**Product**
An indoor autonomous mobile robot chassis: a low, self-driving base on wheels, with a flat mounting face on top.

**Who needs it**
Integrators and research groups who put arms, racks or test rigs on a ready base. They want one that is safe among people and easy to service.

**Goals and targets**
- Payload: 200 kg, its centre within an oval of 100 mm fore and aft and 50 mm to each side of the middle, and at most 400 mm above the mounting face.
- Size: at most 1,150 x 720 mm; mounting face no higher than 310 mm.
- Own mass: at most 200 kg.
- Drives both ways at 1.4 m/s or more and turns on the spot.
- Starts laden on a 5 % ramp. Takes 10 mm sills rolling and 3 mm of floor twist.
- Runs 10 hours at a mean draw of 170 W. The supply is 48 V.
- Stops from full speed before it reaches a standing person.
- Safety functions to performance level d, with an emergency stop in reach on both sides.
- Rolls by hand when dead, laden on the level, with 100 N at most.
- Battery changed from one end, without lifting the robot.

**Environment**
Dry indoor floors, IP20.

**Must fit**
- Top modules: eight M8 screws, 180 mm each side of the middle, at 97 and 240 mm fore and aft.
- Charging dock: two rows of brushes, 83 and 113 mm above the floor, 30 A.
- Panel controls: 22 mm holes to IEC 60947-5-1.

**Volume, cost and maker**
- 300 a year. A middle-priced product: cost counts, but not ahead of safety or service.
- The maker is a sheet-metal and welding shop with some machining.
- There is no budget for press dies or large moulds.

**Design reasoning**

**What the wheels must do**

Laden, the robot weighs 383 kg, or 3,760 N. Starting up a 5 % ramp at 0.5 m/s² takes 188 N for the slope, 192 N to accelerate and about 75 N of rolling resistance. On two 150 mm wheels that is 455 × 0.075 / 2 = 17 N m each.

Two wheels driven against each other turn the robot on the spot. Steered drive modules would also move it sideways, but they need two more motors and nobody asks for that. Casters at the four corners carry the rest.

**Keeping grip, empty and laden**

Two drive wheels and four casters on a rigid frame lose a drive wheel in the first hollow. Sprung drive wheels cure that, but their force hardly changes with the payload. Set for the 690 N a wheel needs when laden, they take 1,380 of the empty robot's 1,800 N and leave each caster only about 100 N. Set for 325 N, a laden stop at 1.2 m/s² needs 460 / 650 = 0.7 of friction.

A rocker shares the load in proportion. Each swing arm has the drive wheel 180 mm behind its pivot and the front caster 210 mm ahead. The pivots stand 180 mm ahead of the middle and the rear casters 390 mm behind, so the pivots carry 390/570 of the weight and the drive wheels 210/390 of that: 690 N each. The same stop now needs 460 / 1,380 = 0.33. The arm swings 3.3° each way; a 10 mm sill under one of its ends asks up to 2°, since the frame tilts too.

Two pivots and two rear casters still make four supports, so the rear casters are sprung at 80 N/mm. With 3 mm of twist one side rises 1.5 mm and the other sinks as much, which shifts 120 N on casters that carry 590 N. The tail sinks 4 mm under the payload.

The arm is 12 mm S355 plate. Its weakest section is the 20 mm neck over the caster's seat. With the casters trailing forward, 557 N × 96 mm / 800 mm³ = 67 MPa in the arm alone, and the seat's welded fork helps. Each pivot turns on a 20 mm C45 pin in two bronze bushes: 1,290 N / (2 × 20 × 20 mm²) = 1.6 MPa on average. The clevis is one milled piece on two dowels. The dowel holes of both sides are reamed in one jig after welding, which sets the wheels parallel.

**Motor, gearbox and width**

A 750 W servo motor gives 2.39 N m. Through 15:1 at 94 % that is 33 N m at the wheel, twice the ramp's need, and 200 rpm gives 1.57 m/s. The brake holds 2 × 15 = 30 N m; the ramp asks 7.

Motor, brake and encoder lie in line with the wheel, and 18 mm remain between the two encoders. That works because the gearbox nose reaches 24 mm into the wheel. Ending it at the wheel's inner face would make the two sets overlap by 30 mm at this track. The width limit would allow a wider track, but buyers pay for that in every aisle.

**A frame that locates itself**

The mass limit leaves room for steel, so aluminium's saving isn't worth its harder welding. Tube would need sawing and a jig for every joint. Laser-cut S235 plates with tabs and slots locate each other: an 8 mm base, 6 mm walls and bulkheads, 12 mm top rails.

The long walls are arched over the drive units. With the whole laden weight at mid-length each wall bends by 230 N m; above the arch, beside a cable hole, that gives about 20 MPa. The top module's screws pass through the 5 mm deck into the rails, so the deck isn't the thread.

**Seeing people before touching them**

Stopping from 1.5 m/s by contact would need 0.94 m of bumper. Laser scanners must do it. One at the front is blind in reverse; two on diagonal corners watch both directions. Their field is 0.18 m for response, 0.94 m for braking and a tenth more, 0.10 m for tolerance and 0.15 m for feet: about 1.5 m. The body steps in above the 206 mm shoulder to clear their view, and their tops stay 6 mm below the deck.

The bumper is a bought safety edge, 15 mm proud. It trips after 0.5 mm and has 9 mm of give left. That serves only at the docking speed of 0.05 m/s. The charging bars lie 6 mm behind its nose and are dead until docked.

**Covers without dies**

At 300 a year the covers are 1.5 mm DC01, laser cut, folded or rolled, welded and powder coated. Folding asks for straight bend lines, so the side recess for stop button and antenna is a strip of five flat facets. Side covers and rear door have quarter-turn locks.

Small parts follow their shape. Wheel cores are sand cast and turned, and tyres are moulded onto them. Battery rails and light diffusers are routed. The camera hood is printed in nylon; the rear sensor's hood is small enough for a simple mould.

**Power, trays and cables**

Ten hours at 170 W take 1,700 Wh. To give that until it is worn to the usual 80 %, a pack must hold 1,700 / 0.8 = 2,125 Wh when new; 48 V and 45 Ah make 2,160 Wh. At 250 Wh per litre the cells fill 8.6 of the case's 15 litres, which leaves room for the battery's electronics and socket. The pack slides in from the rear onto a floating plug. Power units sit on a 6 mm aluminium tray that carries their heat to the base, and controls sit on a second tray above. That tray swings up 135° on two leaves, with its leads passing along the hinge axis so that they stay plugged in; only those to the connector bay are unplugged.

Motor leads are 11 mm thick and are bent on a radius of 35 mm or more, with a free loop for the arm's travel. Walls are passed through grommets.

Motors, casters, scanners, battery and most controls are bought; the motion and I/O board is our own. The 48 V distribution block is specified to suit this wiring, and I know of no stock unit. Unless a supplier builds it, it must become a power board of our own, whose circuit, cooling and size have to be worked out. The model has only a box with its plugs.

**Order of assembly and service**

1. Weld, ream and coat the frame.
2. Fit buffers and clevises, lift the drive units in from below, pin them, and add wheels and casters.
3. Fit scanners and panels, then the power tray, control tray, harness and connector bay.
4. Fit the bumper, then the deck.
5. Hang the corner covers, slide in the battery, and close with side covers, rear door and front cover.

Covers and battery come off with the deck in place. To reach the power tray, the deck and connector bay come out first.

**Check against the brief**

- **Payload:** met for stability. At the forward edge of its allowed place, in a 1.2 m/s² stop, the rear casters keep about (480 − 166) N m / 0.57 m = 550 N, taking the robot's own centre at the middle and 170 mm high. Beyond 340 mm ahead, 200 kg takes all load off the rear casters at rest. Strength isn't shown: the arm's welds must be worked out for fatigue, with the payload forward and over sills.
- **Size:** met, 1,030 x 646 mm over the bumper against 1,150 x 720, deck at 280 mm against 310.
- **Mass:** met, 183 kg of the 200 allowed.
- **Speed and turning:** met. The motors give 1.57 m/s; the scanners' field is sized for 1.5 m/s, so the speed is held to that.
- **Ramp:** met on torque, 33 against 17 N m. Grip must be tested: it needs about 0.35 to start with the payload in the middle, and 0.4 with it at the aft edge.
- **Sills:** to be tested. From rest, the front casters ask about 1,090 N at a 10 mm sill, more than the tyres hold at 0.6 of friction. At 0.3 m/s the robot brings 17 J against 12 J of lift. The impact's loss has still to be worked out; it may call for larger casters.
- **Floor twist:** met, by the caster springs: they shift 120 N, and the empty robot's rear casters carry 280 N each.
- **Running time:** met, 2,160 / 170 = 12.7 hours with a new pack and 0.8 × 2,160 / 170 = 10.2 hours with one worn to 80 %, if run flat; the supplier must state what reserve it keeps. A 40 Ah pack would save 3 kg, but fall short once it had lost more than 11 % of its capacity.
- **Stopping for people:** to be tested. A stop on the 5 % ramp needs about 0.42 of friction, even with rolling resistance helping, and 0.53 backing down it with the payload high and aft. Tyres that hold less need gentler braking and a longer field. If power fails, the brakes may skid the wheels; at 0.4 of friction the robot still stops within about 0.7 m on the level, but the slide on a ramp must be worked out.
- **Performance level d:** scanners and safety controller are rated for it; the whole chain must be validated. A stop button sits on each side, 190 mm above the floor; if the buyer finds that too low to reach, the top module must carry more of them, wired into its stop loop.
- **Pushing by hand:** about 75 N once a switch releases the brakes from their own small battery; to be tested. That leaves 25 N, or 0.06 N m at each motor shaft, to turn motors and gearboxes, which their supplier must confirm.
- **Battery change:** met, through the rear door after two screws.
- **IP20:** to be tested. From below, a 12.5 mm probe passes between the encoders, 18 mm apart, and beside the drive wheels and casters, so these openings need guards that clear the moving parts. The pivots have no seals, which suits dry floors only.
- **Interfaces:** met for module holes, bar heights and panel holes, which are as given. The 30 A charging inlet is missed so far, since it is part of the distribution block.
- **Cost:** not costed.

design.py (build123d, millimetres) builds the pieces and their assembly, and ends with product, the parts list, where each made piece names the folder of its shop programs. Its other words: bodies: what moves as one, the first standing still; joins: how the copies of a body hold; joints: a tree, each at 0 in the pose drawn; stops: copies that meet at the end of a range; couples: gears, screws, belts and cables; rolls: how it runs on the floor; springs: their two ends; cables: drawn only; order: each copy with the way it comes from, and how far; show: about six seconds of the product at work; along: threaded on before the wire is fixed; bends: pressed aside as the other moves; carries: the load of its use; yearly: how many are made in a year; spec: the ratings, loads, sizes and flows of such a product; drives: what moves each axis; tools: tool points with their payload; unit: two parts of one bought reducer or screw. Part 1 of 4:

FILE: design.py
"""Indoor autonomous mobile robot chassis, 200 kg payload: two drive wheels on rockers, four twin casters, two corner lidars."""

import math

from build123d import *


# The charging end is the front and faces -y. Sizes in x and y count from the middle, heights from the floor.
# Long blanks are brushed on both faces before folding and welding, which breaks their cut edges 0.2 to 0.5; drawn square

# Skirt and waist
SKIRT_X, SKIRT_Y, SKIRT_R = 308, 500, 90
SKIRT_Z, SHOULDER_Z = 52, 206
WAIST_X, WAIST_Y, WAIST_TOP = 217, 420, 274
SKIN, SEAM = 1.5, 1  # cover sheet, which is also its bend radius, and the gap between covers
SIDE_SEAM, FRONT_SEAM, DOOR_X = 316, 199, 185
STEP_X, STEP_Y, STEP_R = 173, 375, 3  # the waist steps in behind each corner
SIDE_TOP, SIDE_LIP = 262, 14
GRIP_X, GRIP_Z = (194, 206), (138, 150)  # finger gaps beside the rear door
FACETS = [(-276, 3), (-247, 32), (64, 32), (98, 66), (224, 66), (287, 3)]  # y and depth of the 45 degree side pocket
FOOT_T, FOOT_W, FOOT_LEG, FOOT_HOLE, FOOT_SLOT = 2, 18, 22, 13.5, (7, 5.8)
SIDE_FOOT_Y, COVER_PIN, COVER_LIFT, CORNER_FOOT_Z, UPSTAND_FOOT_Z = 280, (5, 14), 7, 75, 218
DOOR_PIN_AT, DOOR_PIN, DOOR_PIN_HOLE = (178, 75), (6, 12), 8
UPSTAND_END = 350
PLAQUE, PLAQUE_Z, PLAQUE_TURN = (34, 25, 2), 178, 23  # on both lidar corners, so many degrees round from the end face
SHOULDER_HOLE, SHOULDER_HOLE_AT = 4, (287, -365)  # behind each lidar

# Lights, locks, buttons, antennas
LIGHT_H, DIFFUSER_T, DIFFUSER_RIM, DIFFUSER_PLAY = 16, 4, 3, 0.8
SIDE_LIGHT_L, SIDE_LIGHT_Z, SIDE_LIGHTS = 146, 232.5, (-178, 0, 178)
FRONT_LIGHT_L, FRONT_LIGHT_Z, FRONT_LIGHTS = 104, 237.5, (-64.5, 64.5)
PCB_T, LIGHT_GAP, LIGHT_POST_UP, LIGHT_BOARD_V = 1.6, 10, 16, (-9, 21)
SIDE_BOARD_L, SIDE_POSTS, FRONT_BOARD_L, FRONT_POSTS = 486, (-225, -75, 75, 225), 250, (-100, 100)
SIDE_BOARD_PLUG, FRONT_BOARD_PLUG, LIGHT_PLUG_V = -89, 0, -2
PANEL_HOLE, PANEL_THREAD, PANEL_KEY = 22.3, 22, (3.2, 24.1)  # IEC 60947-5-1 panel hole and its key recess
LOCK_HOLE, LOCK_FLATS = 22.5, 20.1  # the standard cut-out for quarter-turn locks
SIDE_LOCK_Y, SIDE_LOCK_Z, DOOR_LOCK_X, DOOR_LOCK_Z = 277, 231, 137, 181
LOCK_GRIP, TONGUE_L, TONGUE_W, TONGUE_T, TONGUE_RAMP, KEEPER_OFF, KEEPER_PLAY = 7.7, 32, 16, 3, (4, 2), 24, 1.5
STOP_AT, RESET_AT, START_AT, SELECTOR_AT, ANTENNA_AT = (191, -5), (134, -7), (142, 18), (132, -24), (-213, 0)  # along and up the pocket
STOP_RISE, STOP_TRAVEL, LEGEND_T, SWITCH_DEPTH = 33, 5, 0.5, 45

# Front face
WINDOW_X, WINDOW_Z, WINDOW_R, WINDOW_T = 158, (155.5, 205), 12, 1.5
FLUTES, FLUTE_PITCH, FLUTE_DEPTH = 16, 3, 0.4  # fine V grooves along the window
CAMERA_Z, APERTURE_W, APERTURE_H, APERTURE_BEVEL, CAMERA_SCREW_X = 175, 48, 34, 1, 32
MOUTH_X, MOUTH_TOP, MOUTH_R = (173.5, 129), 128, 28  # the trapezoid round the charging block
SLIT_X, SLIT_H = 150, 2.5  # between the trapezoid and the bumper
BLOCK_X, BLOCK_Z, BLOCK_FACE, RAMP_X = 100, (67.5, 127.5), 499, 96
BAR_L, BAR_H, BAR_T, BAR_PROUD, BAR_Z = 139, 18, 5, 10, (83, 113)
BAR_SCREW_X, BAR_PULL_X, BLOCK_SCREW_X = 39.5, 17, (89, 84)
BLOCK_SEAT, SPACER_D = 10, 10  # thickness under the block's screw heads; the brass spacers behind the bars
SURROUND_STUDS = [(-160, 105), (160, 105), (-110, 138), (110, 138)]
LOW_SCREW, WAIST_SCREW_X, WAIST_SCREW_Z, BRACKET_SCREW_Z = (186, 58.5), 161, 220.5, 260
BRACKET_X, BRACKET_LEG, BRACKET_T = (137, 169), 28, 3

# Rear recess and side hatch
RECESS_X, RECESS_TOP, RECESS_Y, HOOD_WALL = (60, 42), 92, 445, 3
RANGER_Y, RANGER_SCREW_X, HOOD_SCREW_X = 474, 16, 72
HATCH_Y, HATCH_Z, HATCH_FLANGE = (140, 297), (72, 147), 17
HATCH_NOTCH, HATCH_NOTCH_Y = (30, 20), 295  # it takes a fingertip, half in the cover and half in the hatch
HINGE_IN, HINGE_DEEP, HINGE_PIN, HINGE_PLAY, MAGNET_IN, MAGNET_UP = 17, 10, 4, (0.3, 0.9), 7, 23  # play below and above
HATCH_OPEN = 2 * math.degrees(math.atan(HINGE_IN / HINGE_DEEP))

# Bumper
BUMPER_PROUD, BUMPER_Z, BUMPER_R = 15, (35, 51.5), 8
BUMPER_WALL, BUMPER_WEB, BUMPER_RIB, BUMPER_TAIL = 1.5, (9, 10.2), (0.8, 2), (14, 3)
TAPE_T, TAPE_H, TAPE_NOTCH_Y = 2, 7, -240
CLAMP_T, CLAMP_IN, CLAMP_SIDE_Y, CLAMP_END_X, CLAMP_LEG = 2, 8.5, (60, 180, 300), 130, 40  # the strips under the bumper's tail

# Deck
DECK_X, DECK_Y, DECK_Z, DECK_T = 244, 469, 275, 5
DECK_CUT, DECK_CUT_R = (238, 429), 60
DECK_BREAK = 0.3  # chamfer on both edges of its outline and opening, and on top of its slots and module holes; drawn square
OPENING_X, OPENING_Y = 138, (-402, -312)
DECK_SCREW_X, DECK_SCREW_Y = 178, (-320, -300, -280, 280, 300, 320)
MODULE_X, MODULE_Y = 180, (-240, -97, 97, 240)  # M8 threads for the top module
DECK_M5 = [(221, -329), (221, 0), (221, 329), (180, -354), (180, 354)]
DECK_M4 = [(212, -222), (212, -90), (212, 90), (212, 222)]
DECK_TAB_Y, DECK_TAB_L, GUSSET_TAB_X, DECK_PLAY = (-380, 0, 380), 28, (181, 201), 0.6

# Welded frame
BASE_Z, BASE_T, PLATE_T = 48, 8, 6
WALL_X, BULKHEAD_Y, FRONT_PLATE_Y, GUSSET_Y = 168, 63, 481, 343  # middle planes
WALL_IN, WALL_OUT = WALL_X - PLATE_T / 2, WALL_X + PLATE_T / 2
NOSE_TOP, TAIL_TOP = 198, 158
BASE_TAB_Y, BASE_TAB_X, BASE_TAB_L, TAB_PLAY = (-280, -120, 210, 290), (-90, 90), 40, 0.3
RAIL_T, RAIL_X, RAIL_Y, PAD_X, PAD_Y, RAIL_TAB_Y = 12, 198, 334, 214, (245, 315), 170
WALL_TAB_L, WALL_TAB_IN = 30, PLATE_T - 1  # rails, caster seats and rocker stops are tabbed into the long walls
GUSSET_LEG, GUSSET_TOP = (281, 300), 202
JAMB_X, JAMB_NECK, POST_Z, LUG_X = (155, 214), 175, 210, (176, 210)
GROMMET_HOLE, GROMMET_BORE, MOUNT_RISE = 50, 44, 7
WALL_GROMMETS = [(-230, 160), (-150, 228), (-22, 188), (24, 231)]
BULKHEAD_GROMMETS = [(-90, 122), (-30, 122), (30, 122), (90, 122), (-125, 215), (125, 215), (-50, 228)]
CABLE_MOUNTS = ([(-70, 220), (70, 220), (170, 220), (-70, 150), (70, 150)],
                [(-150, 146), (-70, 146), (70, 146), (150, 146), (70, 202), (130, 202), (-60, 230), (110, 230), (230, 230)])  # left wall, right wall
REAR_GROMMET, BATTERY_VENTS, RANGER_PLUG_Z = (0, 82), [(-90, 150), (90, 150), (90, 225)], 70

# Casters
CASTER_X, CASTER_Y, CASTER_TRAIL, CASTER_D, CASTER_TREAD, CASTER_TWIN = 218, 390, 25, 75, 22, 30
CASTER_H, CASTER_PLATE, CASTER_HOLES, CASTER_SWEEP = 105, (80, 130, 6), (60, 110), 72
SEAT_T, SEAT_X, SEAT_L, ROCKER_SEAT = 8, 272, 140, (86, 142)
SEAT_FORK, FORK_PLAY = (40, 48, 28), 0.4  # a front seat forks round its arm: length, width at root and tip
SPRUNG_H, LINK_PIN, LINK_HUB, LINK_SWING = 120, (-56, -68), 26, [-2, 8.5]  # a rear caster's wheels ride on a link, 3 down and 12 up
SPRING_X, SPRING, SPRING_FITTED = -21, (25, 10.5, 32), 30.5  # outside, bore, free length; 80 N/mm at the wheels, which sink 4 under the payload

# Drive units. Each swing arm is a rocker with the drive wheel at one end and the front caster at the other.
# The frame rests on the two pivots and on the two sprung rear casters, which take up the twist of floor and weldment.
# Each wheel carries 340 N when empty and 700 N with 200 kg; 3 mm of twist shifts 60 N from one to the other.
WHEEL_D, WHEEL_W, WHEEL_X, TYRE_T, TYRE_W = 150, 40, 235, 8, 36
WHEEL_PULL = 31  # a wheel is drawn so far off its gearbox, then lifted out
AXLE_Z = WHEEL_D / 2
CORE_BORE, CORE_FILLET, CORE_WEB = 116, 0.8, (0, 13)  # the web lies this far outside the wheel's middle
HUB_PILOT, HUB_BORE, HUB_CIRCLE, HUB_SCREWS, HUB_DOWEL, HUB_DOWEL_IN = 63, 31.5, 50, 7, (6, 14), 8  # ISO 9409-1-50-7-M6: rim h8, recess H7, holes at 45 degrees
HUB_SEAT = 4  # the wheel is centred on the flange's rim, so deep
GEAR_PILOT, GEAR_CIRCLE, GEAR_FLANGE, GEAR_RATIO = 80, 100, 90, 15
MOTOR_SQUARE, MOTOR_AT, BRAKE_AT, ENCODER_AT, MOTOR_END = 80, -50, -136, -168, -188  # along the axle, from the mounting face
MOTOR_PLUGS = {"power": -100, "brake": -152, "encoder": -178}
ARM_X, ARM_T, ARM_BOSS, ARM_TIE, ARM_CHAMFER = 197, 12, 100, -250, 0.5
ARM_MID = ARM_X + ARM_T / 2
ARM_WAIST, ARM_WAIST_L, ARM_TAIL, ARM_TAIL_H = (-28, 33), 80, 112, 30  # the waist lies below and above the pivot
ARM_CREST, ARM_CREST_Z = (-352, -275), 133  # the flat over the end and the fork of the caster's seat, on which the cushion bears
ARM_NOSE, ARM_CHIN, ARM_ROOT = (-420, 5), 88, 6  # the rib on that seat; the edge behind the caster, and the radius at its root
SLEEVE_D, SLEEVE_L, SLEEVE_COLLAR, BUSH_D, BUSH_L, BUSH_FLANGE = 36, 44, 42, 26, 20, (32, 3)  # bushes to ISO 2795
PIVOT_X, PIVOT_Y, PIVOT_D, PIVOT_BLOCK, PIVOT_SCREW, PIVOT_DOWEL = ARM_X + SLEEVE_L / 2, -180, 20, (70, 90), 26, 13
PIVOT_GAP = SLEEVE_L + 2 * BUSH_FLANGE[1] + 0.4
CHEEK_T = (PIVOT_BLOCK[1] - PIVOT_GAP) / 2
PIN_GROOVE, PIN_HEAD = (18, 8), (26, 4)
SWING = 3.3  # degrees each way: the wheel goes 16 above or below the line of the casters
BUFFER_Y, BUFFER, BUFFER_STUD, ROCKER_STOP = (-290, 95), (25, 10), 10, (44, 13, 10)  # the stop's length, its reach past the buffer's axis, its thickness
CUSHION, CUSHION_PRESS = (25, 20), 0.3  # the front one is soft and bears on the level arm, so that the nose can only sink against it

# Lidars
LIDAR_AT, LIDAR_Z = (232, -427), 149
LIDAR_BASE, LIDAR_CAP, LIDAR_CONE = (50, 59), (38.5, 44), (36, 32)  # half across flats and corners; radii
LIDAR_STEPS = (58, 61, 108, 114, 120)  # top of base, collar, window, cap and crown
LIDAR_SCREWS, LIDAR_PLUG_Z, SHELF_T, SHELF_W, SHELF_EAR = 56, 22, 5, 100, (24, 52)
SHELF_SCREW_Z, JACK_OFF, JACK_GAP = 180, 12, 2  # four jack screws level the scan plane in pitch, the play in their bores in roll
JACK_D, JACK_L, JACK_BORE, JACK_HEAD = 10, 20, 6, (13, 4)  # hollow: each clamp screw passes through its jack, so nothing bends the ear

# Battery
BATTERY_X, BATTERY_Y, BATTERY_Z = 135, (75, 405), (102, 270)
TRAY_X, TRAY_Y, TRAY_Z, TRAY_T, TRAY_FORK = 143, (76, 490), 96, 4, (100, 432)  # it forks round the sensor's hood and carries the rails to the door
SLIDE_W, SLIDE_LIP, SLIDE_L, SLIDE_SCREWS, SLIDE_SCREW_X = 30, (7, 14), 410, (-170, -57, 57, 170), 124
SLIDE_Y, SLIDE_SINK, SLIDE_RAMP, SLIDE_FLARE = TRAY_Y[1] - SLIDE_L / 2, 10, (20, 5), (20, 5)
BATTERY_SCREW, MATE_AT, MATE_BODY, MATE_SCREW_X, MATE_FLOAT = (SLIDE_SCREW_X, 418), (-40, 225), (70, 24), 43, 1.5

# Electrics. Each unit: size, place on its tray, screw holes, and plugs by name
SHEET_T, SHEET_X, POWER_Y, CONTROL_Y, PILLAR_H = 6, 135, (-440, -74), (-402, -74), 100
POWER_Z = BASE_Z + SHEET_T
CONTROL_Z = POWER_Z + PILLAR_H + SHEET_T
PILLARS = [(x, y) for x in (-126, 126) for y in (-352, -85)]
# For service the deck comes off and the connector bay lifts out. With its four pillar screws out, the control tray then swings up
# over the left wall, past its dead centre onto the horns of its leaves, and bares the power tray; its leads stay plugged in.
TRAY_AXIS, TRAY_OPEN, SHOULDER = (147, 245), 135, (6, 10)  # x and z of the hinge; degrees; shoulder of its screws
LEAF_Y, LEAF_T, LEAF_W, LEAF_FOOT, LEAF_PLAY = (-284, -187), 4, 20, (10, 30), 1  # rear faces; the foot's toe lies so far ahead of them
LEAF_SCREW_X, LEAF_HORN, HINGE_LUG = (104, 126), (12, 22), (16, 8)  # the horn meets the wall so far above the axis
EAR_T, PLUG_H = 3, 8
DRIVE, DRIVE_AT, DRIVE_EARS = (84, 126, 34), [(88, -172), (-88, -172)], [(-30, -69), (30, 69), (30, -69), (-30, 69)]
DRIVE_PLUGS = {"motor": (-26, 44), "brake": (0, 44), "encoder": (24, 44), "plus": (-27, -44), "minus": (-9, -44), "can": (9, -44), "sto": (27, -44), "release": (-13, 57), "speed": (12, 57)}
FUSES, FUSES_AT, FUSES_EARS = (70, 136, 30), (0, -166), [(0, -74), (0, 74)]
FUSES_PLUGS = {name: (x, -55 + 22 * k) for x, names in ((-22, ("right drive", "payload plus", "12 V", "right minus", "manual", "feed")), (0, ("left drive", "payload minus", "payload enable", "enable")),
                                                        (22, ("dock plus", "dock minus", "24 V", "left minus", "minus"))) for k, name in enumerate(names)}
CONVERTER, CONVERTER_AT, CONVERTER_EARS = (74, 74, 32), [(85, -305), (-85, -305)], [(-43, 0), (43, 0)]
CONVERTER_PLUGS = {"in": (0, 26), "out": (-24, -26)}
PROTECTOR, PROTECTOR_AT, PROTECTOR_EARS = (44, 66, 26), (0, -305), [(0, -39), (0, 39)]
PROTECTOR_PLUGS = {name: (x, -22 + 22 * k) for x, names in ((-12, ("switch", "radio", "release")), (12, ("in", "safety", "board"))) for k, name in enumerate(names)}
MAIN_FUSE, MAIN_FUSE_AT, MAIN_FUSE_EARS, MAIN_FUSE_ENTRY = (30, 76, 26), (125, 172), [(0, -46), (0, 46)], (40, 17)  # on the right wall, behind the side cover
RELEASE, RELEASE_AT, RELEASE_EARS = (56, 70, 36), (-254, -266), [(0, -41), (0, 41)]
RELEASE_PLUGS = {"supply": (16, -24), "left": (16, -4), "right": (16, 16), "switch": (-14, 24)}
CONTACTOR, CONTACTOR_AT, CONTACTOR_EARS = (48, 56, 40), {"drive": (-76, -392), "dock": (76, -392), "payload": (0, -392)}, [(-30, 0), (30, 0)]
CONTACTOR_PLUGS = {name: (x, y) for y, names in ((19, ("in 1", "in 2")), (0, ("out 1", "out 2")), (-19, ("coil", "mirror"))) for x, name in zip((-12, 12), names)}
COMPUTER, COMPUTER_AT, COMPUTER_EARS = (130, 104, 52), (-55, -146), [(x, y) for x in (-71, 71) for y in (-36, 36)]
COMPUTER_PLUGS = {name: (-52.5 + 15 * k, 14 + 16 * (k % 2)) for k, name in enumerate(("supply", "ranger", "camera", "lan", "usb 1", "imu", "usb 2", "board"))}
SAFETY, SAFETY_AT, SAFETY_EARS = (104, 50, 32), (66, -255), [(-58, 0), (58, 0)]
SAFETY_PLUGS = {name: (-40 + 16 * k, y) for y, names in ((-14, ("module", "lan", "coil", "supply", "lidar 1", "bumper")), (0, ("drive mirror", "payload mirror", "payload enable")),
                                                        (14, ("stop 2", "lidar 2", "sto 2", "sto 1", "stop 1", "reset"))) for k, name in enumerate(names)}
SAFETY_SIDE_PLUGS = {name: (-40 + 16 * k, 16) for k, name in enumerate(("release", "pilot", "speed 2", "payload", "dock", "speed 1"))}
SWITCH, SWITCH_AT, SWITCH_EARS = (140, 44, 30), (-48, -378), [(-76, 0), (76, 0)]
SWITCH_PLUGS = {name: (-60 + 15 * k, 15) for k, name in enumerate(("lidar 2", "service", "computer", "bay 1", "bay 2", "supply", "safety", "radio", "lidar 1"))}
RADIO, RADIO_AT, RADIO_EARS = (70, 44, 26), (84, -378), [(-41, 0), (41, 0)]
RADIO_PLUGS = {name: (-24 + 16 * k, 13) for k, name in enumerate(("lan", "antenna 2", "supply", "antenna 1"))}
IMU, IMU_AT, IMU_EARS, IMU_PLUGS = (30, 30, 14), (-112, -290), [(0, -21), (0, 21)], {"usb": (0, 0)}
BOARD, BOARD_AT, BOARD_HOLES, BOARD_POST = (84, 124), (80, -156), (74, 114), 10
BOARD_PLUGS = {name: (x, 42 - 14 * k) for x, names in ((-35, ("battery", "fan", "left light", "start", "selector", "can 2", "computer")), (35, ("speaker", "right light", "can 1", "front light", "coil", "supply"))) for k, name in enumerate(names)}
SPEAKER, SPEAKER_AT, SPEAKER_EARS, SPEAKER_PLUGS = (56, 56, 30), (240, 230), [(-34, 0), (34, 0)], {"in": (0, 0)}
FAN, FAN_AT, FAN_HOLES = (60, 25), (40, 228), 50
BAY_Y, BAY_Z, BAY_T, BAY_PLAY, SOCKET_Z, SOCKET_DEPTH = (-403, -300), 213, 2, 0.4, 246, 22
LATCH_D, LATCH_Z = 19.7, (-7.5, -6.5)  # bead of the loop plug in the signal socket
BAY_SCREW_Y, BAY_SCREW_Z, BAY_PIN_Y = -359, (228, 252), (-388, -316)  # it stands on four pins in the walls, and is screwed to them from inside
BAY_SOCKETS = {"power": -112, "module": -70, "lan 1": -25, "usb 1": 15, "lan 2": 60, "usb 2": 100}
SERVICE_X, SERVICE_T, SERVICE_Y, SERVICE_TOP, SERVICE_FOOT = -266, 3, (152, 308), 152, 34
SERVICE_SOCKETS, SERVICE_SCREW_Y = {"isolator": (194, 110), "charge": (243, 126), "lan": (243, 90), "release": (278, 102)}, (160, 300)

SIDES = (1, -1)
CORNERS = [(1, -1), (-1, -1), (-1, 1), (1, 1)]
LOW = (Align.CENTER, Align.CENTER, Align.MIN)
HIGH = (Align.CENTER, Align.CENTER, Align.MAX)
CUT = Mode.SUBTRACT
CLEAR = {3: 3.4, 4: 4.5, 5: 5.5, 6: 6.6, 8: 9}  # clearance holes, ISO 273 medium
CLINCH = {6: (8.7, 11, 4)}  # shank, body, height


def span(u0, u1, v0, v1, r=0, mode=Mode.ADD):
    """A rectangle of the open sketch, given by its limits."""
    with Locations(((u0 + u1) / 2, (v0 + v1) / 2)):
        if r:
            RectangleRounded(abs(u1 - u0), abs(v1 - v0), r, mode=mode)
        else:
            Rectangle(abs(u1 - u0), abs(v1 - v0), mode=mode)


def block(x0, x1, y0, y1, z0, z1, mode=Mode.ADD):
    """A box of the open part, given by its limits."""
    with Locations(((x0 + x1) / 2, (y0 + y1) / 2, (z0 + z1) / 2)):
        Box(abs(x1 - x0), abs(y1 - y0), abs(z1 - z0), mode=mode)


def rod(d, z0, z1, mode=Mode.ADD, at=((0, 0),)):
    """Upright cylinders of the open part."""
    with Locations(*[(x, y, (z0 + z1) / 2) for x, y in at]):
        Cylinder(d / 2, abs(z1 - z0), mode=mode)


def holes(d, points):
    """Round holes in the open sketch."""
    with Locations(*points):
        Circle(d / 2, mode=CUT)


def keyed_holes(points, turn=0, mode=CUT):
    """Panel holes of the open sketch, each with its key recess toward +y."""
    width, over = PANEL_KEY
    with Locations(*[Pos(u, v) * Rot(0, 0, turn) for u, v in points]):
        Circle(PANEL_HOLE / 2, mode=mode)
        span(-width / 2, width / 2, 0, over - PANEL_HOLE / 2, mode=mode)


def lock_hole(play=0):
    """The flatted cut-out that keeps a lock's barrel from turning, or, less its play, that barrel."""
    with BuildSketch() as section:
        Circle(LOCK_HOLE / 2 - 2.5 * play)
        Rectangle(LOCK_FLATS - play, LOCK_FLATS - play, mode=Mode.INTERSECT)
    return section.sketch


def outline(*points, mode=Mode.ADD):
    """A polygon of the open sketch, its corners in either order."""
    area = sum(a[0] * b[1] - b[0] * a[1] for a, b in zip(points, points[1:] + points[:1]))
    Polygon(*(points if area > 0 else points[::-1]), align=None, mode=mode)


def corners_at(sketch, points):
    return [v for v in sketch.vertices() if any(math.dist((v.X, v.Y), p) < 0.01 for p in points)]


def both(points):
    """The points and their mirror images across the middle."""
    return [(s * u, v) for s in SIDES for u, v in points]


def grid(du, dv, u=0, v=0):
    return [(u + a * du / 2, v + b * dv / 2) for a, b in CORNERS]


def circle_of(d, count, start=0):
    return [(d / 2 * math.cos(a), d / 2 * math.sin(a)) for a in (math.radians(start + 360 * k / count) for k in range(count))]


def bent(points, t, radii=None):
    """Section of bent sheet: one face runs through the points, the metal lies to its right. The inside radii are t unless given."""
    ways = [(Vector(b) - Vector(a)).normalized() for a, b in zip(points, points[1:])]
    right = [Vector(w.Y, -w.X) for w in ways]
    shifts = [right[0], *((a + b) / (1 + a.dot(b)) for a, b in zip(right, right[1:])), right[-1]]
    other = [(p[0] + t * s.X, p[1] + t * s.Y) for p, s in zip(points, shifts)]
    with BuildSketch() as section:
        outline(*points, *other[::-1])
        for k in range(1, len(points) - 1):
            inside, outside = (other, points) if ways[k].dot(right[k - 1]) > 0 else (points, other)
            r = radii[k - 1] if radii else t
            fillet(corners_at(section, [inside[k]]), r)
            fillet(corners_at(section, [outside[k]]), r + t)
    return section.sketch


def cushion(flat, corner):
    """The lidar's outline: a square with bulging sides and round corners."""
    c = corner / math.sqrt(2) + 1
    with BuildSketch() as section:
        with BuildLine():
            for (a, b), (p, q) in zip(CORNERS, CORNERS[1:] + CORNERS[:1]):
                ThreePointArc((a * c, b * c), ((a + p) / 2 * flat, (b + q) / 2 * flat), (p * c, q * c))
        make_face()
        fillet(section.vertices(), 10)
    return section.sketch


def trapezoid(half_widths, z0, z1, r):
    """An opening in a cover's lower edge: its sides run on below z0, its upper corners are round."""
    low, high = half_widths
    below = low + (low - high) * 4 / (z1 - z0)
    with BuildSketch() as section:
        outline((below, z0 - 4), (high, z1), (-high, z1), (-below, z0 - 4))
        fillet(corners_at(section, both([(high, z1)])), r)
    return section.sketch


# ---------------------------------------------------------------- welded frame and deck

JAMB_Y = SKIRT_Y - SKIN - PLATE_T / 2
POST_Y = -WAIST_Y + SKIN + PLATE_T / 2
LUG_Y = -SKIRT_Y + 2 * SKIN + PLATE_T / 2
CHEEK_X = (PIVOT_GAP + CHEEK_T) / 2
PIVOT_CHEEKS = both([(PIVOT_X + s * CHEEK_X, PIVOT_Y) for s in SIDES])
PIVOT_SCREWS = [(x, y + s * PIVOT_SCREW) for x, y in PIVOT_CHEEKS for s in SIDES]
PIVOT_DOWELS = [(a * PIVOT_X + s * CHEEK_X, PIVOT_Y + s * PIVOT_DOWEL) for a in SIDES for s in SIDES]
FOOT_X = SKIRT_X - SKIN - FOOT_HOLE
COVER_PINS = grid(2 * FOOT_X, 2 * SIDE_FOOT_Y)  # an unlocked side cover lifts off them under the deck and comes out sideways
SERVICE_SCREWS = [(SERVICE_X + SERVICE_FOOT / 2, y) for y in SERVICE_SCREW_Y]
RANGER_SCREWS = both([(RANGER_SCREW_X, RANGER_Y)])
HOOD_SCREWS = both([(HOOD_SCREW_X, RANGER_Y)])
SLIDE_HOLES = both([(SLIDE_SCREW_X, SLIDE_Y + y) for y in SLIDE_SCREWS])
BLOCK_SCREWS = both(list(zip(BLOCK_SCREW_X, BAR_Z)))
BRACKET_DECK_Y = -WAIST_Y + SKIN - (DECK_Z - BRACKET_SCREW_Z)
LIDAR_HOLE = (LIDAR_AT[0], LIDAR_Z + LIDAR_PLUG_Z)
SHELF_SCREW_X = (SHELF_W - SHELF_EAR[0]) / 2
JACKS = both([(SHELF_SCREW_X, SHELF_SCREW_Z + s * JACK_OFF) for s in SIDES])
CORNER_FOOT_AT = [(FOOT_X, CORNER_FOOT_Z), (WAIST_X - SKIN - FOOT_HOLE, UPSTAND_FOOT_Z)]
END_Y, END_X, CLAMP_R = SKIRT_Y - SKIRT_R, SKIRT_X - SKIRT_R, SKIRT_R - CLAMP_IN  # centres of the skirt's corners
SIDE_CLAMP_SCREWS = [(-CLAMP_IN, s * y) for s in SIDES for y in CLAMP_SIDE_Y]
END_CLAMP_SCREWS = [(0, CLAMP_R), *both([(CLAMP_END_X, CLAMP_R), *[(END_X + x, y) for x, y in circle_of(2 * CLAMP_R, 1, 45)], (END_X + CLAMP_R, -CLAMP_LEG)])]
CLAMP_SCREWS = [(s * x, s * y) for s in SIDES for x, y in [(SKIRT_X + u, v) for u, v in SIDE_CLAMP_SCREWS] + [(u, END_Y + v) for u, v in END_CLAMP_SCREWS]]


def arm_height(y, z, degrees):
    """Height at y of the swing arm's edge that lies at z when the arm is level; positive degrees lift the wheel."""
    a = math.radians(degrees)
    return AXLE_Z + (z - AXLE_Z) / math.cos(a) + (y - PIVOT_Y) * math.tan(a)


BUFFER_Z = [ARM_CREST_Z + CUSHION[1] - CUSHION_PRESS, round(arm_height(BUFFER_Y[1] + BUFFER[0] / 2, AXLE_Z + ARM_TAIL_H / 2, SWING) + BUFFER[1], 1)]  # under each stop
GUSSET_ARCH = round(arm_height(-GUSSET_Y - PLATE_T / 2, ARM_CREST_Z, -SWING), 1)  # it ends the arm's travel before the cushion is crushed


def seat_fork(x, y, play=0):
    """The taper on a front caster's seat, about the middle of its root."""
    length, root, tip = SEAT_FORK
    return [(x + u, y + v) for u, v in ((-root / 2 - play, 0), (root / 2 + play, 0), (tip / 2 + play, length + play), (-tip / 2 - play, length + play))]


def ears(places, holes_at):
    return [(x + u, y + v) for x, y in places for u, v in holes_at]


def make_base_plate():
    slot = PLATE_T / 2 + TAB_PLAY
    tab = BASE_TAB_L / 2 + TAB_PLAY
    wheel_out = WHEEL_X + WHEEL_W / 2 + WHEEL_PULL + 1
    with BuildPart() as plate:
        with BuildSketch() as flat:
            RectangleRounded(2 * (SKIRT_X - SKIN), 2 * (SKIRT_Y - SKIN), SKIRT_R - SKIN)
            span(-wheel_out, wheel_out, -52, 52, 6, CUT)  # the drive units come up through this window; the long walls bridge it
            for s in SIDES:
                span(s * ARM_X, s * wheel_out, -AXLE_Z - 8, AXLE_Z + 8, 6, CUT)
                span(s * (ARM_X - 3), s * (ARM_X + ARM_T + 4), -CASTER_Y, ARM_TAIL + 5, 4, CUT)
                outline(*seat_fork(s * ARM_MID, ROCKER_SEAT[1] / 2 - CASTER_Y, 2), mode=CUT)
                span(s * (PIVOT_X - PIVOT_GAP / 2), s * (PIVOT_X + PIVOT_GAP / 2), PIVOT_Y - SLEEVE_COLLAR / 2 - 4, PIVOT_Y + SLEEVE_COLLAR / 2 + 4, mode=CUT)
                for y in BASE_TAB_Y:
                    span(s * WALL_X - slot, s * WALL_X + slot, y - tab, y + tab, mode=CUT)
                for x in BASE_TAB_X:
                    span(x - tab, x + tab, s * (BULKHEAD_Y) - slot, s * BULKHEAD_Y + slot, mode=CUT)
            with Locations(*grid(2 * CASTER_X, 2 * CASTER_Y)):
                Circle(CASTER_SWEEP, mode=CUT)
                RectangleRounded(ROCKER_SEAT[0] + 4, ROCKER_SEAT[1] + 4, 4, mode=CUT)
            span(SKIRT_X - 40, SKIRT_X + 20, TAPE_NOTCH_Y - 8, TAPE_NOTCH_Y + 8, 4, CUT)  # the tape switch's lead
            holes(10, [SPEAKER_AT, *ears([SPEAKER_AT], circle_of(36, 6, 30))])
            holes(CLEAR[8], PIVOT_SCREWS + PIVOT_CHEEKS)
            holes(CLEAR[4], RANGER_SCREWS)
            holes(6, PILLARS + PIVOT_DOWELS)  # the dowels of both sides are reamed in one jig, and set the wheels parallel
            holes(COVER_PIN[0], COVER_PINS)
            holes(4, SERVICE_SCREWS + HOOD_SCREWS + CLAMP_SCREWS + ears([SPEAKER_AT], SPEAKER_EARS) + ears([RELEASE_AT], RELEASE_EARS))
        extrude(amount=-BASE_T)
    return plate.part


def make_long_wall():
    nose, tail = -FRONT_PLATE_Y + PLATE_T / 2, JAMB_Y - PLATE_T / 2
    front, rear = POST_Y + PLATE_T / 2, WAIST_Y - SKIN - 0.5
    with BuildPart() as wall:
        with BuildSketch(Plane.YZ):
            outline((nose, BASE_Z), (tail, BASE_Z), (tail, TAIL_TOP), (rear, TAIL_TOP), (rear, DECK_Z), (front, DECK_Z), (front, NOSE_TOP), (nose, NOSE_TOP))
            for y in BASE_TAB_Y:
                span(y - BASE_TAB_L / 2, y + BASE_TAB_L / 2, BASE_Z - BASE_T + 1, BASE_Z)
            for y in DECK_TAB_Y:
                span(y - DECK_TAB_L / 2, y + DECK_TAB_L / 2, DECK_Z, DECK_Z + DECK_T - 0.2)
            span(-52, 52, 0, AXLE_Z + GEAR_FLANGE / 2 + 20, 12, CUT)  # the gearbox swings here
            for y, top in ((-CASTER_Y, CASTER_H - 4), (CASTER_Y, CASTER_D + 20)):  # the casters swivel here
                span(y - 56, y + 56, 0, top, 10, CUT)
            tabs = [(CASTER_Y, SPRUNG_H, SEAT_T), *[(y, z, ROCKER_STOP[2]) for y, z in zip(BUFFER_Y, BUFFER_Z)], *[(s * RAIL_TAB_Y, DECK_Z - RAIL_T, RAIL_T) for s in SIDES]]
            for y, z, t in tabs:  # each tab is tacked down on the floor of its slot
                span(y - WALL_TAB_L / 2 - TAB_PLAY, y + WALL_TAB_L / 2 + TAB_PLAY, z, z + t + TAB_PLAY, mode=CUT)
            holes(GROMMET_HOLE, WALL_GROMMETS)
            holes(4, [(BAY_SCREW_Y, z) for z in BAY_SCREW_Z])
            holes(COVER_PIN[0], [(y, BAY_Z - COVER_PIN[0] / 2) for y in BAY_PIN_Y])
            holes(4, [(MAIN_FUSE_AT[0] + v, MAIN_FUSE_AT[1]) for _, v in MAIN_FUSE_EARS])
        extrude(amount=PLATE_T / 2, both=True)
    return wall.part


def bulkhead_blank():
    span(-WALL_IN, WALL_IN, BASE_Z, DECK_Z)
    for x in BASE_TAB_X:
        span(x - BASE_TAB_L / 2, x + BASE_TAB_L / 2, BASE_Z - BASE_T + 1, BASE_Z)


def make_front_bulkhead():
    with BuildPart() as bulkhead:
        with BuildSketch(Plane.XZ):
            bulkhead_blank()
            holes(GROMMET_HOLE, BULKHEAD_GROMMETS)
            holes(FAN[0] - 6, [FAN_AT])
            holes(CLEAR[4], grid(FAN_HOLES, FAN_HOLES, *FAN_AT))
        extrude(amount=PLATE_T / 2, both=True)
    return bulkhead.part


def make_rear_bulkhead():
    (x, z), (w, h) = MATE_AT, MATE_BODY
    with BuildPart() as bulkhead:
        with BuildSketch(Plane.XZ):
            bulkhead_blank()
            holes(GROMMET_HOLE, [REAR_GROMMET, *BATTERY_VENTS])
            span(x - w / 2 - MATE_FLOAT, x + w / 2 + MATE_FLOAT, z - h / 2 - MATE_FLOAT, z + h / 2 + MATE_FLOAT, 3, CUT)
            holes(4, [(x + s * MATE_SCREW_X, z) for s in SIDES])
        extrude(amount=PLATE_T / 2, both=True)
    return bulkhead.part


def make_front_plate():
    with BuildPart() as plate:
        with BuildSketch(Plane.XZ):
            span(-WALL_OUT - 5, WALL_OUT + 5, BASE_Z, NOSE_TOP)
            span(-62, 62, BAR_Z[0] - 17, BAR_Z[1] + 17, 8, CUT)  # air round the live studs
            holes(16, [(0, CAMERA_Z)])
            holes(CLEAR[3], both([(CAMERA_SCREW_X, CAMERA_Z)]))
            holes(4, BLOCK_SCREWS)
        extrude(amount=PLATE_T / 2, both=True)
    return plate.part


def wall_tab(face, y=0):
    """A tab of the open sketch, for a slot in the long wall whose outer face lies at that x."""
    span(face - WALL_TAB_IN, face, y - WALL_TAB_L / 2, y + WALL_TAB_L / 2)


def make_caster_seat():
    with BuildPart() as seat:
        with BuildSketch() as flat:
            span(WALL_OUT - CASTER_X, SEAT_X - CASTER_X, -SEAT_L / 2, SEAT_L / 2)
            fillet(flat.vertices().group_by(Axis.X)[-1], 12)
            wall_tab(WALL_OUT - CASTER_X)
            holes(8, grid(*CASTER_HOLES))
        extrude(amount=SEAT_T)
    return seat.part


def gusset(under):
    leg_in, leg_out = GUSSET_LEG
    with BuildPart() as plate:
        with BuildSketch(Plane.XZ) as flat:
            outline((WALL_OUT, under), (leg_in, under), (leg_in, BASE_Z), (leg_out, BASE_Z), (leg_out, GUSSET_TOP), (PAD_X, GUSSET_TOP), (PAD_X, DECK_Z), (WALL_OUT, DECK_Z))
            fillet(corners_at(flat, [(leg_in, under), (leg_out, GUSSET_TOP)]), 6)
            span(*GUSSET_TAB_X, DECK_Z, DECK_Z + DECK_T - 0.2)
            with Locations(LIDAR_HOLE):
                SlotOverall(44, 22, mode=CUT)
            holes(JACK_D, [(LIDAR_AT[0] + u, z) for u, z in JACKS])
            holes(5, CORNER_FOOT_AT)
        extrude(amount=PLATE_T / 2, both=True)
    return plate.part


def make_gusset():
    return gusset(SPRUNG_H + SEAT_T)


def make_front_gusset():
    return gusset(GUSSET_ARCH)


def make_top_rail():
    with BuildPart() as rail:
        with BuildSketch():
            span(WALL_OUT, RAIL_X, -RAIL_Y, RAIL_Y)
            for s in SIDES:
                span(WALL_OUT, PAD_X, s * PAD_Y[0], s * PAD_Y[1])
                wall_tab(WALL_OUT, s * RAIL_TAB_Y)
            holes(6, [(DECK_SCREW_X, y) for y in DECK_SCREW_Y])
            holes(8, [(MODULE_X, y) for y in MODULE_Y])
        extrude(amount=-RAIL_T)
    return rail.part


def make_rocker_stop():
    """About its buffer's stud."""
    length, reach, t = ROCKER_STOP
    with BuildPart() as stop:
        with BuildSketch() as flat:
            span(WALL_OUT - ARM_MID, reach, -length / 2, length / 2)
            fillet(flat.vertices().group_by(Axis.X)[-1], 10)
            wall_tab(WALL_OUT - ARM_MID)
            holes(6, [(0, 0)])
        extrude(amount=t)
    return stop.part


def make_lock_keeper():
    """The tongue swings up behind its hook and under its arm, so that the cover can be neither pulled nor lifted."""
    face, hook = WAIST_X - SKIN, WAIST_X - SKIN - PLATE_T
    roof, tip = SIDE_LOCK_Z + TONGUE_W / 2 + KEEPER_PLAY, SIDE_LOCK_Z - TONGUE_W / 2
    with BuildPart() as keeper:
        with BuildSketch(Plane.XZ) as flat:
            outline((WALL_OUT, roof), (hook, roof), (hook, tip), (face, tip), (face, roof + 12), (WALL_OUT, roof + 18))
            fillet(corners_at(flat, [(hook, roof)]), 1)
            chamfer(corners_at(flat, [(hook, tip)]), 2)  # lead-in for the tongue
        extrude(amount=PLATE_T / 2, both=True)
    return keeper.part


def make_front_post():
    with BuildPart() as post:
        with BuildSketch(Plane.XZ):
            span(BRACKET_X[0], WALL_OUT - 1, POST_Z, DECK_Z)
            holes(4, [(WAIST_SCREW_X, WAIST_SCREW_Z), (WAIST_SCREW_X, BRACKET_SCREW_Z)])
        extrude(amount=PLATE_T / 2, both=True)
    return post.part


def make_front_lug():
    with BuildPart() as lug:
        with BuildSketch(Plane.XZ) as flat:
            span(*LUG_X, BASE_Z, LOW_SCREW[1] + 11.5)
            fillet(flat.vertices().group_by(Axis.Y)[-1], 5)
            holes(4, [LOW_SCREW])
        extrude(amount=PLATE_T / 2, both=True)
    return lug.part


def make_door_jamb():
    with BuildPart() as jamb:
        with BuildSketch(Plane.XZ) as flat:
            span(*JAMB_X, BASE_Z, GRIP_Z[0])
            span(JAMB_X[0], JAMB_NECK, BASE_Z, SHOULDER_Z - 3)  # a fingertip reaches behind the door's edge
            fillet(flat.vertices().group_by(Axis.Y)[-1], 3)
            holes(DOOR_PIN_HOLE, [(DOOR_PIN_AT[0], DOOR_PIN_AT[1] + (DOOR_PIN_HOLE - DOOR_PIN[0]) / 2)])  # the door's pin rests in its bottom
        extrude(amount=PLATE_T / 2, both=True)
    return jamb.part


def make_battery_tray():
    section = bent([(-TRAY_X, BASE_Z), (-TRAY_X, TRAY_Z), (TRAY_X, TRAY_Z), (TRAY_X, BASE_Z)], TRAY_T)
    with BuildPart() as tray:
        extrude(Plane.XZ.offset(-TRAY_Y[1]) * section, amount=TRAY_Y[1] - TRAY_Y[0], dir=(0, -1, 0))
        block(-TRAY_FORK[0], TRAY_FORK[0], TRAY_FORK[1], TRAY_Y[1], TRAY_Z - TRAY_T, TRAY_Z, CUT)
        rod(4, TRAY_Z - TRAY_T, TRAY_Z, CUT, SLIDE_HOLES)
        rod(CLINCH[6][0], TRAY_Z - TRAY_T, TRAY_Z, CUT, both([BATTERY_SCREW]))
    return tray.part


def make_deck():
    with BuildPart() as deck:
        with BuildSketch() as flat:
            Rectangle(2 * DECK_X, 2 * DECK_Y)
            holes(2 * DECK_CUT_R, grid(2 * DECK_CUT[0], 2 * DECK_CUT[1]))
            fillet(flat.vertices(), 1.5)
            span(-OPENING_X, OPENING_X, *OPENING_Y, 2, CUT)
            with Locations(*both([(WALL_X, y) for y in DECK_TAB_Y])):
                Rectangle(PLATE_T + 2 * DECK_PLAY, DECK_TAB_L + 2 * DECK_PLAY, mode=CUT)
            with Locations(*grid(sum(GUSSET_TAB_X), 2 * GUSSET_Y)):
                Rectangle(GUSSET_TAB_X[1] - GUSSET_TAB_X[0] + 2 * DECK_PLAY, PLATE_T + 2 * DECK_PLAY, mode=CUT)
            holes(CLEAR[8], both([(MODULE_X, y) for y in MODULE_Y]))
            holes(5, both(DECK_M5))
            holes(4, both(DECK_M4 + [(WAIST_SCREW_X, BRACKET_DECK_Y)]))
        extrude(amount=DECK_T)
        with Locations(*[(x, y, DECK_T) for x, y in both([(DECK_SCREW_X, y) for y in DECK_SCREW_Y])]):
            CounterSinkHole(CLEAR[6] / 2, 6.72, counter_sink_angle=90)  # for ISO 10642 M6
    return deck.part


def make_deck_bracket():
    """Its corner runs along x through the origin; both legs are alike, so one piece serves both sides."""
    reach = DECK_Z - BRACKET_SCREW_Z
    section = bent([(-BRACKET_LEG, 0), (0, 0), (0, -BRACKET_LEG)], BRACKET_T)
    with BuildPart() as bracket:
        extrude(Plane.YZ.offset(BRACKET_X[0] - WAIST_SCREW_X) * section, amount=BRACKET_X[1] - BRACKET_X[0], dir=(1, 0, 0))
        rod(CLEAR[4], -BRACKET_T, 0, CUT, [(0, -reach)])
        with BuildSketch(Plane.XZ):
            with Locations((0, -reach)):
                Circle(CLEAR[4] / 2)
        extrude(amount=BRACKET_T, mode=CUT)
    return bracket.part


# ---------------------------------------------------------------- covers, lights and bumper

POCKET = Plane((SKIRT_X - SKIN, 0, SHOULDER_Z - SKIN), x_dir=(0, 1, 0), z_dir=(1, 0, 1))  # through the cover's inner edge
SHALLOW, DEEP = (-(FACETS[k][1] - SKIN) / math.sqrt(2) for k in (1, 3))
CORNER_Z = (SKIRT_Z + SHOULDER_Z - SKIN) / 2
UPSTAND_Z = (SHOULDER_Z + WAIST_TOP) / 2
HATCH_MID = sum(HATCH_Z) / 2
HATCH_H = HATCH_Z[1] - HATCH_Z[0] - 2 * SEAM

def side_cover(with_hatch):
    """Skirt, shoulder and waist of one side, as it stands at +x."""
    half, edge = SIDE_SEAM - SEAM / 2, 2 * SKIN
    section = bent([(WAIST_X - SIDE_LIP, SIDE_TOP), (WAIST_X, SIDE_TOP), (WAIST_X, SHOULDER_Z), (SKIRT_X, SHOULDER_Z), (SKIRT_X, SKIRT_Z)], SKIN)
    with BuildPart() as cover:
        extrude(Plane.XZ * section, amount=half, both=True)
        for s in SIDES:  # the lip clears the deck's pads
            block(WAIST_X - SIDE_LIP, WAIST_X, s * (PAD_Y[0] - 1), s * half, SIDE_TOP - edge, SIDE_TOP, CUT)
        with BuildSketch(Plane.YZ.offset(SKIRT_X)):  # the pocket's mouth in the skirt
            outline((FACETS[0][0], SHOULDER_Z), *[(y, SHOULDER_Z - d) for y, d in FACETS], (FACETS[-1][0], SHOULDER_Z))
            if with_hatch:
                span(-HATCH_Y[1], -HATCH_Y[0], *HATCH_Z)
                with Locations((-HATCH_NOTCH_Y, HATCH_MID)):
                    SlotOverall(*HATCH_NOTCH, rotation=90)  # finger notch
        extrude(amount=-edge, mode=CUT)
        with BuildSketch(Plane.XY.offset(SHOULDER_Z)):  # and in the shoulder
            outline(*[(SKIRT_X - d, y) for y, d in FACETS])
        extrude(amount=-edge, mode=CUT)
        with BuildSketch(Plane.YZ.offset(WAIST_X)):
            with Locations(*[(y, SIDE_LIGHT_Z) for y in SIDE_LIGHTS]):
                SlotOverall(SIDE_LIGHT_L, LIGHT_H)
            with Locations(*both([(SIDE_LOCK_Y, SIDE_LOCK_Z)])):
                add(lock_hole())
        extrude(amount=-SKIN, mode=CUT)
    return cover.part


def make_side_cover():
    return side_cover(False)


def make_hatch_side_cover():
    return side_cover(True)


def pocket_strip(buttons):
    """Five facets folded from one strip: x runs along the robot, y up the slope, z out of it."""
    nodes = [Vector(y, 0, -(d - SKIN) / math.sqrt(2)) for y, d in FACETS]
    halves = [-p.Z - 0.3 for p in nodes]
    planes = [Plane(a, x_dir=b - a, z_dir=(a.Z - b.Z, 0, b.X - a.X)) for a, b in zip(nodes, nodes[1:])]
    turns = [0, *(math.asin(b.x_dir.dot(a.z_dir)) for a, b in zip(planes, planes[1:])), 0]
    backs = [(SKIN if turn > 0 else 2 * SKIN) * math.tan(abs(turn) / 2) for turn in turns]
    with BuildPart() as strip:
        for k, plane in enumerate(planes):
            start, end = backs[k], (nodes[k + 1] - nodes[k]).length - backs[k + 1]
            with BuildSketch(plane):
                outline((start, -halves[k]), (end, -halves[k + 1]), (end, halves[k + 1]), (start, halves[k]))
            extrude(amount=-SKIN)
            if turn := turns[k + 1]:
                with BuildSketch(Plane(plane.from_local_coords((end, 0, -SKIN / 2)), x_dir=(0, 1, 0), z_dir=plane.x_dir)):
                    Rectangle(2 * halves[k + 1], SKIN)
                centre = plane.from_local_coords((end, 0, SKIN if turn > 0 else -2 * SKIN))
                revolve(axis=Axis(centre, (0, -1 if turn > 0 else 1, 0)), revolution_arc=math.degrees(abs(turn)))
        with BuildSketch(Plane.XY.offset(DEEP)):
            keyed_holes(buttons, mode=Mode.ADD)
        extrude(amount=-SKIN, mode=CUT)
        rod(6.5, SHALLOW - SKIN, SHALLOW, CUT, [ANTENNA_AT])
    return strip.part


def make_reset_pocket():
    return pocket_strip([STOP_AT, RESET_AT])


def make_start_pocket():
    return pocket_strip([STOP_AT, START_AT, SELECTOR_AT])


def end_cover(half):
    """Skirt, tapered shoulder and waist with its two returns, as it stands at the front."""
    face = STEP_X - 2 * SKIN
    section = bent([(-SKIRT_Y, SKIRT_Z), (-SKIRT_Y, SHOULDER_Z), (-WAIST_Y, SHOULDER_Z), (-WAIST_Y, WAIST_TOP)], SKIN)
    wrap = bent([(STEP_X, -STEP_Y - SEAM), (STEP_X, -WAIST_Y), (-STEP_X, -WAIST_Y), (-STEP_X, -STEP_Y - SEAM)], SKIN)
    with BuildPart() as cover:
        extrude(Plane.YZ * section, amount=half, both=True)
        with BuildSketch(Plane.XY.offset(SKIRT_Z)):
            for s in SIDES:
                outline((s * half, -SKIRT_Y + 2 * SKIN), (s * face, -WAIST_Y - SKIN), (s * face, 0), (s * half, 0))
        extrude(amount=WAIST_TOP, mode=CUT)
        extrude(Plane.XY.offset(POST_Z) * wrap, amount=WAIST_TOP - POST_Z, dir=(0, 0, 1))
    return cover.part


def aperture(margin=0):
    """The camera's opening, in the open sketch: a circle flattened above and below."""
    Circle(APERTURE_W / 2 + margin)
    Rectangle(2 * APERTURE_W, APERTURE_H + 2 * margin, mode=Mode.INTERSECT)


def make_front_cover():
    blank = end_cover(FRONT_SEAM - SEAM / 2)
    with BuildPart() as cover:
        add(blank)
        extrude(Plane.XZ.offset(SKIRT_Y) * trapezoid(MOUTH_X, SKIRT_Z, MOUTH_TOP, MOUTH_R), amount=SKIN, dir=(0, 1, 0), mode=CUT)
        with BuildSketch(Plane((0, -SKIRT_Y, CAMERA_Z), x_dir=(1, 0, 0), z_dir=(0, -1, 0))):
            aperture(1)
        extrude(amount=-SKIN, mode=CUT)
        with BuildSketch(Plane.XZ.offset(SKIRT_Y)):
            with Locations(*both([LOW_SCREW])):
                Circle(CLEAR[4] / 2)
        extrude(amount=-SKIN, mode=CUT)
        with BuildSketch(Plane.XZ.offset(WAIST_Y)):
            with Locations(*[(x, FRONT_LIGHT_Z) for x in FRONT_LIGHTS]):
                SlotOverall(FRONT_LIGHT_L, LIGHT_H)
            with Locations(*both([(WAIST_SCREW_X, WAIST_SCREW_Z)])):
                Circle(CLEAR[4] / 2)
            for s in SIDES:  # notches for the deck brackets
                span(s * (BRACKET_X[0] - 0.5), s * (STEP_X + 1), DECK_Z - BRACKET_LEG - 0.5, DECK_Z)
        extrude(amount=-2 * SKIN, mode=CUT)
    return cover.part


def make_rear_door():
    blank = end_cover(DOOR_X)
    with BuildPart() as door:
        add(blank)
        extrude(Plane.XZ.offset(SKIRT_Y) * trapezoid(RECESS_X, SKIRT_Z, RECESS_TOP, 2), amount=SKIN, dir=(0, 1, 0), mode=CUT)
        with BuildSketch(Plane.XZ.offset(SKIRT_Y)):
            with Locations(*both([(DOOR_LOCK_X, DOOR_LOCK_Z)])):
                add(lock_hole())
        extrude(amount=-SKIN, mode=CUT)
    return door.part


def corner_wall(edge, grip=0):
    """The rolled wall of the corner at +x, -y, about its half height. grip: 1 or -1 widens the finger gap at that end."""
    half = CORNER_Z - SKIRT_Z
    section = bent([(SKIRT_X, -SIDE_SEAM - SEAM / 2), (SKIRT_X, -SKIRT_Y), (edge, -SKIRT_Y)], SKIN, [SKIRT_R - SKIN])
    with BuildPart() as wall:
        extrude(section, amount=half, both=True)
        if grip:
            with BuildSketch(Plane.XZ.offset(SKIRT_Y)):
                low, high = (grip * (z - CORNER_Z) for z in GRIP_Z)
                outline((GRIP_X[0], low), (GRIP_X[1], high), (GRIP_X[1], grip * half), (GRIP_X[0], grip * half))
            extrude(amount=-SKIN, mode=CUT)
    return wall.part


def make_front_corner_wall():
    return corner_wall(FRONT_SEAM + SEAM / 2)


def make_rear_lidar_wall():
    return corner_wall(GRIP_X[0], 1)


def make_rear_plain_wall():
    return corner_wall(GRIP_X[0], -1)


def corner_top(edge, with_lidar):
    """The shoulder of the corner at +x, -y, about its half thickness."""
    inner, side, waist = WALL_OUT + 0.5, -SIDE_SEAM - SEAM / 2, WAIST_X - SKIN
    with BuildPart() as top:
        with BuildSketch() as flat:
            outline((edge, -SKIRT_Y), (SKIRT_X, -SKIRT_Y), (SKIRT_X, side), (waist, side), (waist, -UPSTAND_END), (inner, -UPSTAND_END), (inner, -WAIST_Y - SKIN - SEAM), (edge, -SKIRT_Y + 2 * SKIN))
            fillet(corners_at(flat, [(SKIRT_X, -SKIRT_Y)]), SKIRT_R)
            if with_lidar:
                add(Pos(*LIDAR_AT) * cushion(LIDAR_BASE[0] + 2, LIDAR_BASE[1] + 2), mode=CUT)
                span(WALL_IN, LIDAR_AT[0], *(LIDAR_AT[1] + s * (LIDAR_BASE[0] + 2) for s in SIDES), mode=CUT)  # the cover slides off sideways
                holes(SHOULDER_HOLE, [SHOULDER_HOLE_AT])
        extrude(amount=SKIN / 2, both=True)
    return top.part


def make_front_lidar_top():
    return corner_top(FRONT_SEAM + SEAM / 2, True)


def make_front_plain_top():
    return corner_top(FRONT_SEAM + SEAM / 2, False)


def make_rear_lidar_top():
    return corner_top(DOOR_X + SEAM, True)


def make_rear_plain_top():
    return corner_top(DOOR_X + SEAM, False)


def make_corner_upstand():
    section = bent([(WAIST_X, -SIDE_SEAM - SEAM / 2), (WAIST_X, -STEP_Y), (WALL_OUT + 0.5, -STEP_Y)], SKIN, [STEP_R])
    with BuildPart() as upstand:
        extrude(section, amount=WAIST_TOP - UPSTAND_Z, both=True)
    return upstand.part


def make_corner_plaque():
    """About the axis of the skirt's corner; it faces -y."""
    w, h, t = PLAQUE
    with BuildPart() as plaque:
        with BuildSketch(Plane.XZ):
            RectangleRounded(w, h, 3)
        extrude(amount=SKIRT_R + t)
        rod(2 * (SKIRT_R + t), -h, h, Mode.INTERSECT)
        rod(2 * SKIRT_R, -h, h, CUT)
    return plaque.part


def angle(t, width, upright, level, hole_at, hole, slot=0):
    """A small angle about its hole: the level leg lies on z = 0, the upright leg's back on x = hole_at."""
    section = bent([(hole_at, upright), (hole_at, 0), (hole_at - level, 0)], t)
    with BuildPart() as piece:
        extrude(Plane.XZ * section, amount=width / 2, both=True)
        with BuildSketch():
            SlotOverall(slot, hole, rotation=90) if slot else Circle(hole / 2)
        extrude(amount=t, mode=CUT)
    return piece.part


def make_cover_foot():
    return angle(FOOT_T, FOOT_W, FOOT_LEG, FOOT_LEG, FOOT_HOLE, FOOT_SLOT[1], FOOT_SLOT[0])


def make_hatch_lug():
    return angle(SKIN, 20, 14, 15, HINGE_DEEP - SKIN, HINGE_PIN + 0.2)


def make_hatch():
    """About its pin; the outer face looks to +x and the free edge to -y."""
    half, length = HATCH_H / 2, HATCH_Y[1] - HATCH_Y[0] - 2 * SEAM
    inner = HINGE_DEEP - HATCH_FLANGE
    section = bent([(inner, half), (HINGE_DEEP, half), (HINGE_DEEP, -half), (inner, -half)], SKIN)
    with BuildPart() as hatch:
        extrude(Plane.XZ.offset(SEAM - HINGE_IN) * section, amount=length, dir=(0, -1, 0))
        rod(HINGE_PIN + 0.2, -half, half, CUT)
        with BuildSketch(Plane.YZ.offset(HINGE_DEEP)):
            with Locations((HATCH_Y[0] + HINGE_IN - HATCH_NOTCH_Y, 0)):
                SlotOverall(*HATCH_NOTCH, rotation=90)
        extrude(amount=-SKIN, mode=CUT)
    return hatch.part


def make_hatch_stop():
    """A tab above the finger notch, with the magnet in it."""
    with BuildPart() as stop:
        with BuildSketch():
            span(-24, 9, -MAGNET_UP - 10, -HATCH_NOTCH[0] / 2, 3)
            holes(10.4, [(0, -MAGNET_UP)])
        extrude(amount=SKIN)
    return stop.part


HATCH_PIN_D, HATCH_PIN_HEAD, HATCH_PIN_GROOVE = HINGE_PIN - 0.05, (7, 1.5), (3.2, 0.7)  # groove for DIN 6799 3.2
HATCH_PIN_GRIP = 2 * SKIN + HINGE_PLAY[1] + 0.2
HATCH_PIN_L = HATCH_PIN_GRIP + 3


def make_hatch_pin():
    groove = (HATCH_PIN_GRIP, HATCH_PIN_GRIP + HATCH_PIN_GROOVE[1])
    with BuildPart() as pin:
        rod(HATCH_PIN_HEAD[0], -HATCH_PIN_HEAD[1], 0)
        rod(HATCH_PIN_D, 0, HATCH_PIN_L)
        chamfer(pin.edges().group_by(Axis.Z)[-1], 0.5)
        rod(HATCH_PIN_HEAD[0], *groove, CUT)
        rod(HATCH_PIN_GROOVE[0], *groove)
    return pin.part


def make_charging_surround():
    edge, top = LOW_SCREW[0] + 8, SURROUND_STUDS[-1][1] + 9
    with BuildPart() as surround:
        with BuildSketch(Plane.XZ):
            outline((edge, SKIRT_Z), (edge, 72), (150, top), (-150, top), (-edge, 72), (-edge, SKIRT_Z))
            span(-BLOCK_X - 1, BLOCK_X + 1, BLOCK_Z[0] - 1, BLOCK_Z[1] + 1, mode=CUT)
            span(-SLIT_X, SLIT_X, SKIRT_Z, SKIRT_Z + SLIT_H, mode=CUT)
            holes(CLEAR[4], both([LOW_SCREW]))
            holes(5, SURROUND_STUDS)
        extrude(amount=-SKIN)
    return surround.part


FLUTE_ROWS = [sum(WINDOW_Z) / 2 - CAMERA_Z + FLUTE_PITCH * (k - (FLUTES - 1) / 2) for k in range(FLUTES)]


def make_camera_window():
    half = APERTURE_H / 2
    with BuildPart() as bevel:
        Cone(APERTURE_W / 2, APERTURE_W / 2 + APERTURE_BEVEL, APERTURE_BEVEL, align=HIGH)
        with BuildSketch(Plane.YZ):
            outline((half, -APERTURE_BEVEL), (half + APERTURE_BEVEL, 0), (-half - APERTURE_BEVEL, 0), (-half, -APERTURE_BEVEL))
        extrude(amount=APERTURE_W, both=True, mode=Mode.INTERSECT)
    with BuildPart() as window:
        with BuildSketch() as flat:
            span(-WINDOW_X, WINDOW_X, WINDOW_Z[0] - CAMERA_Z, WINDOW_Z[1] - CAMERA_Z)
            fillet(flat.vertices().group_by(Axis.Y)[0], WINDOW_R)
        extrude(amount=WINDOW_T)
        with BuildSketch():
            aperture()
        extrude(amount=WINDOW_T, mode=CUT)
        add(Pos(0, 0, WINDOW_T) * bevel.part, mode=CUT)
        with BuildSketch(Plane.YZ):
            with Locations(*[(y, WINDOW_T) for y in FLUTE_ROWS]):
                RegularPolygon(FLUTE_DEPTH, 4)
        extrude(amount=WINDOW_X, both=True, mode=CUT)
    return window.part


HOOD_DEPTH = SKIRT_Y - SKIN - 0.5 - FRONT_PLATE_Y - PLATE_T / 2
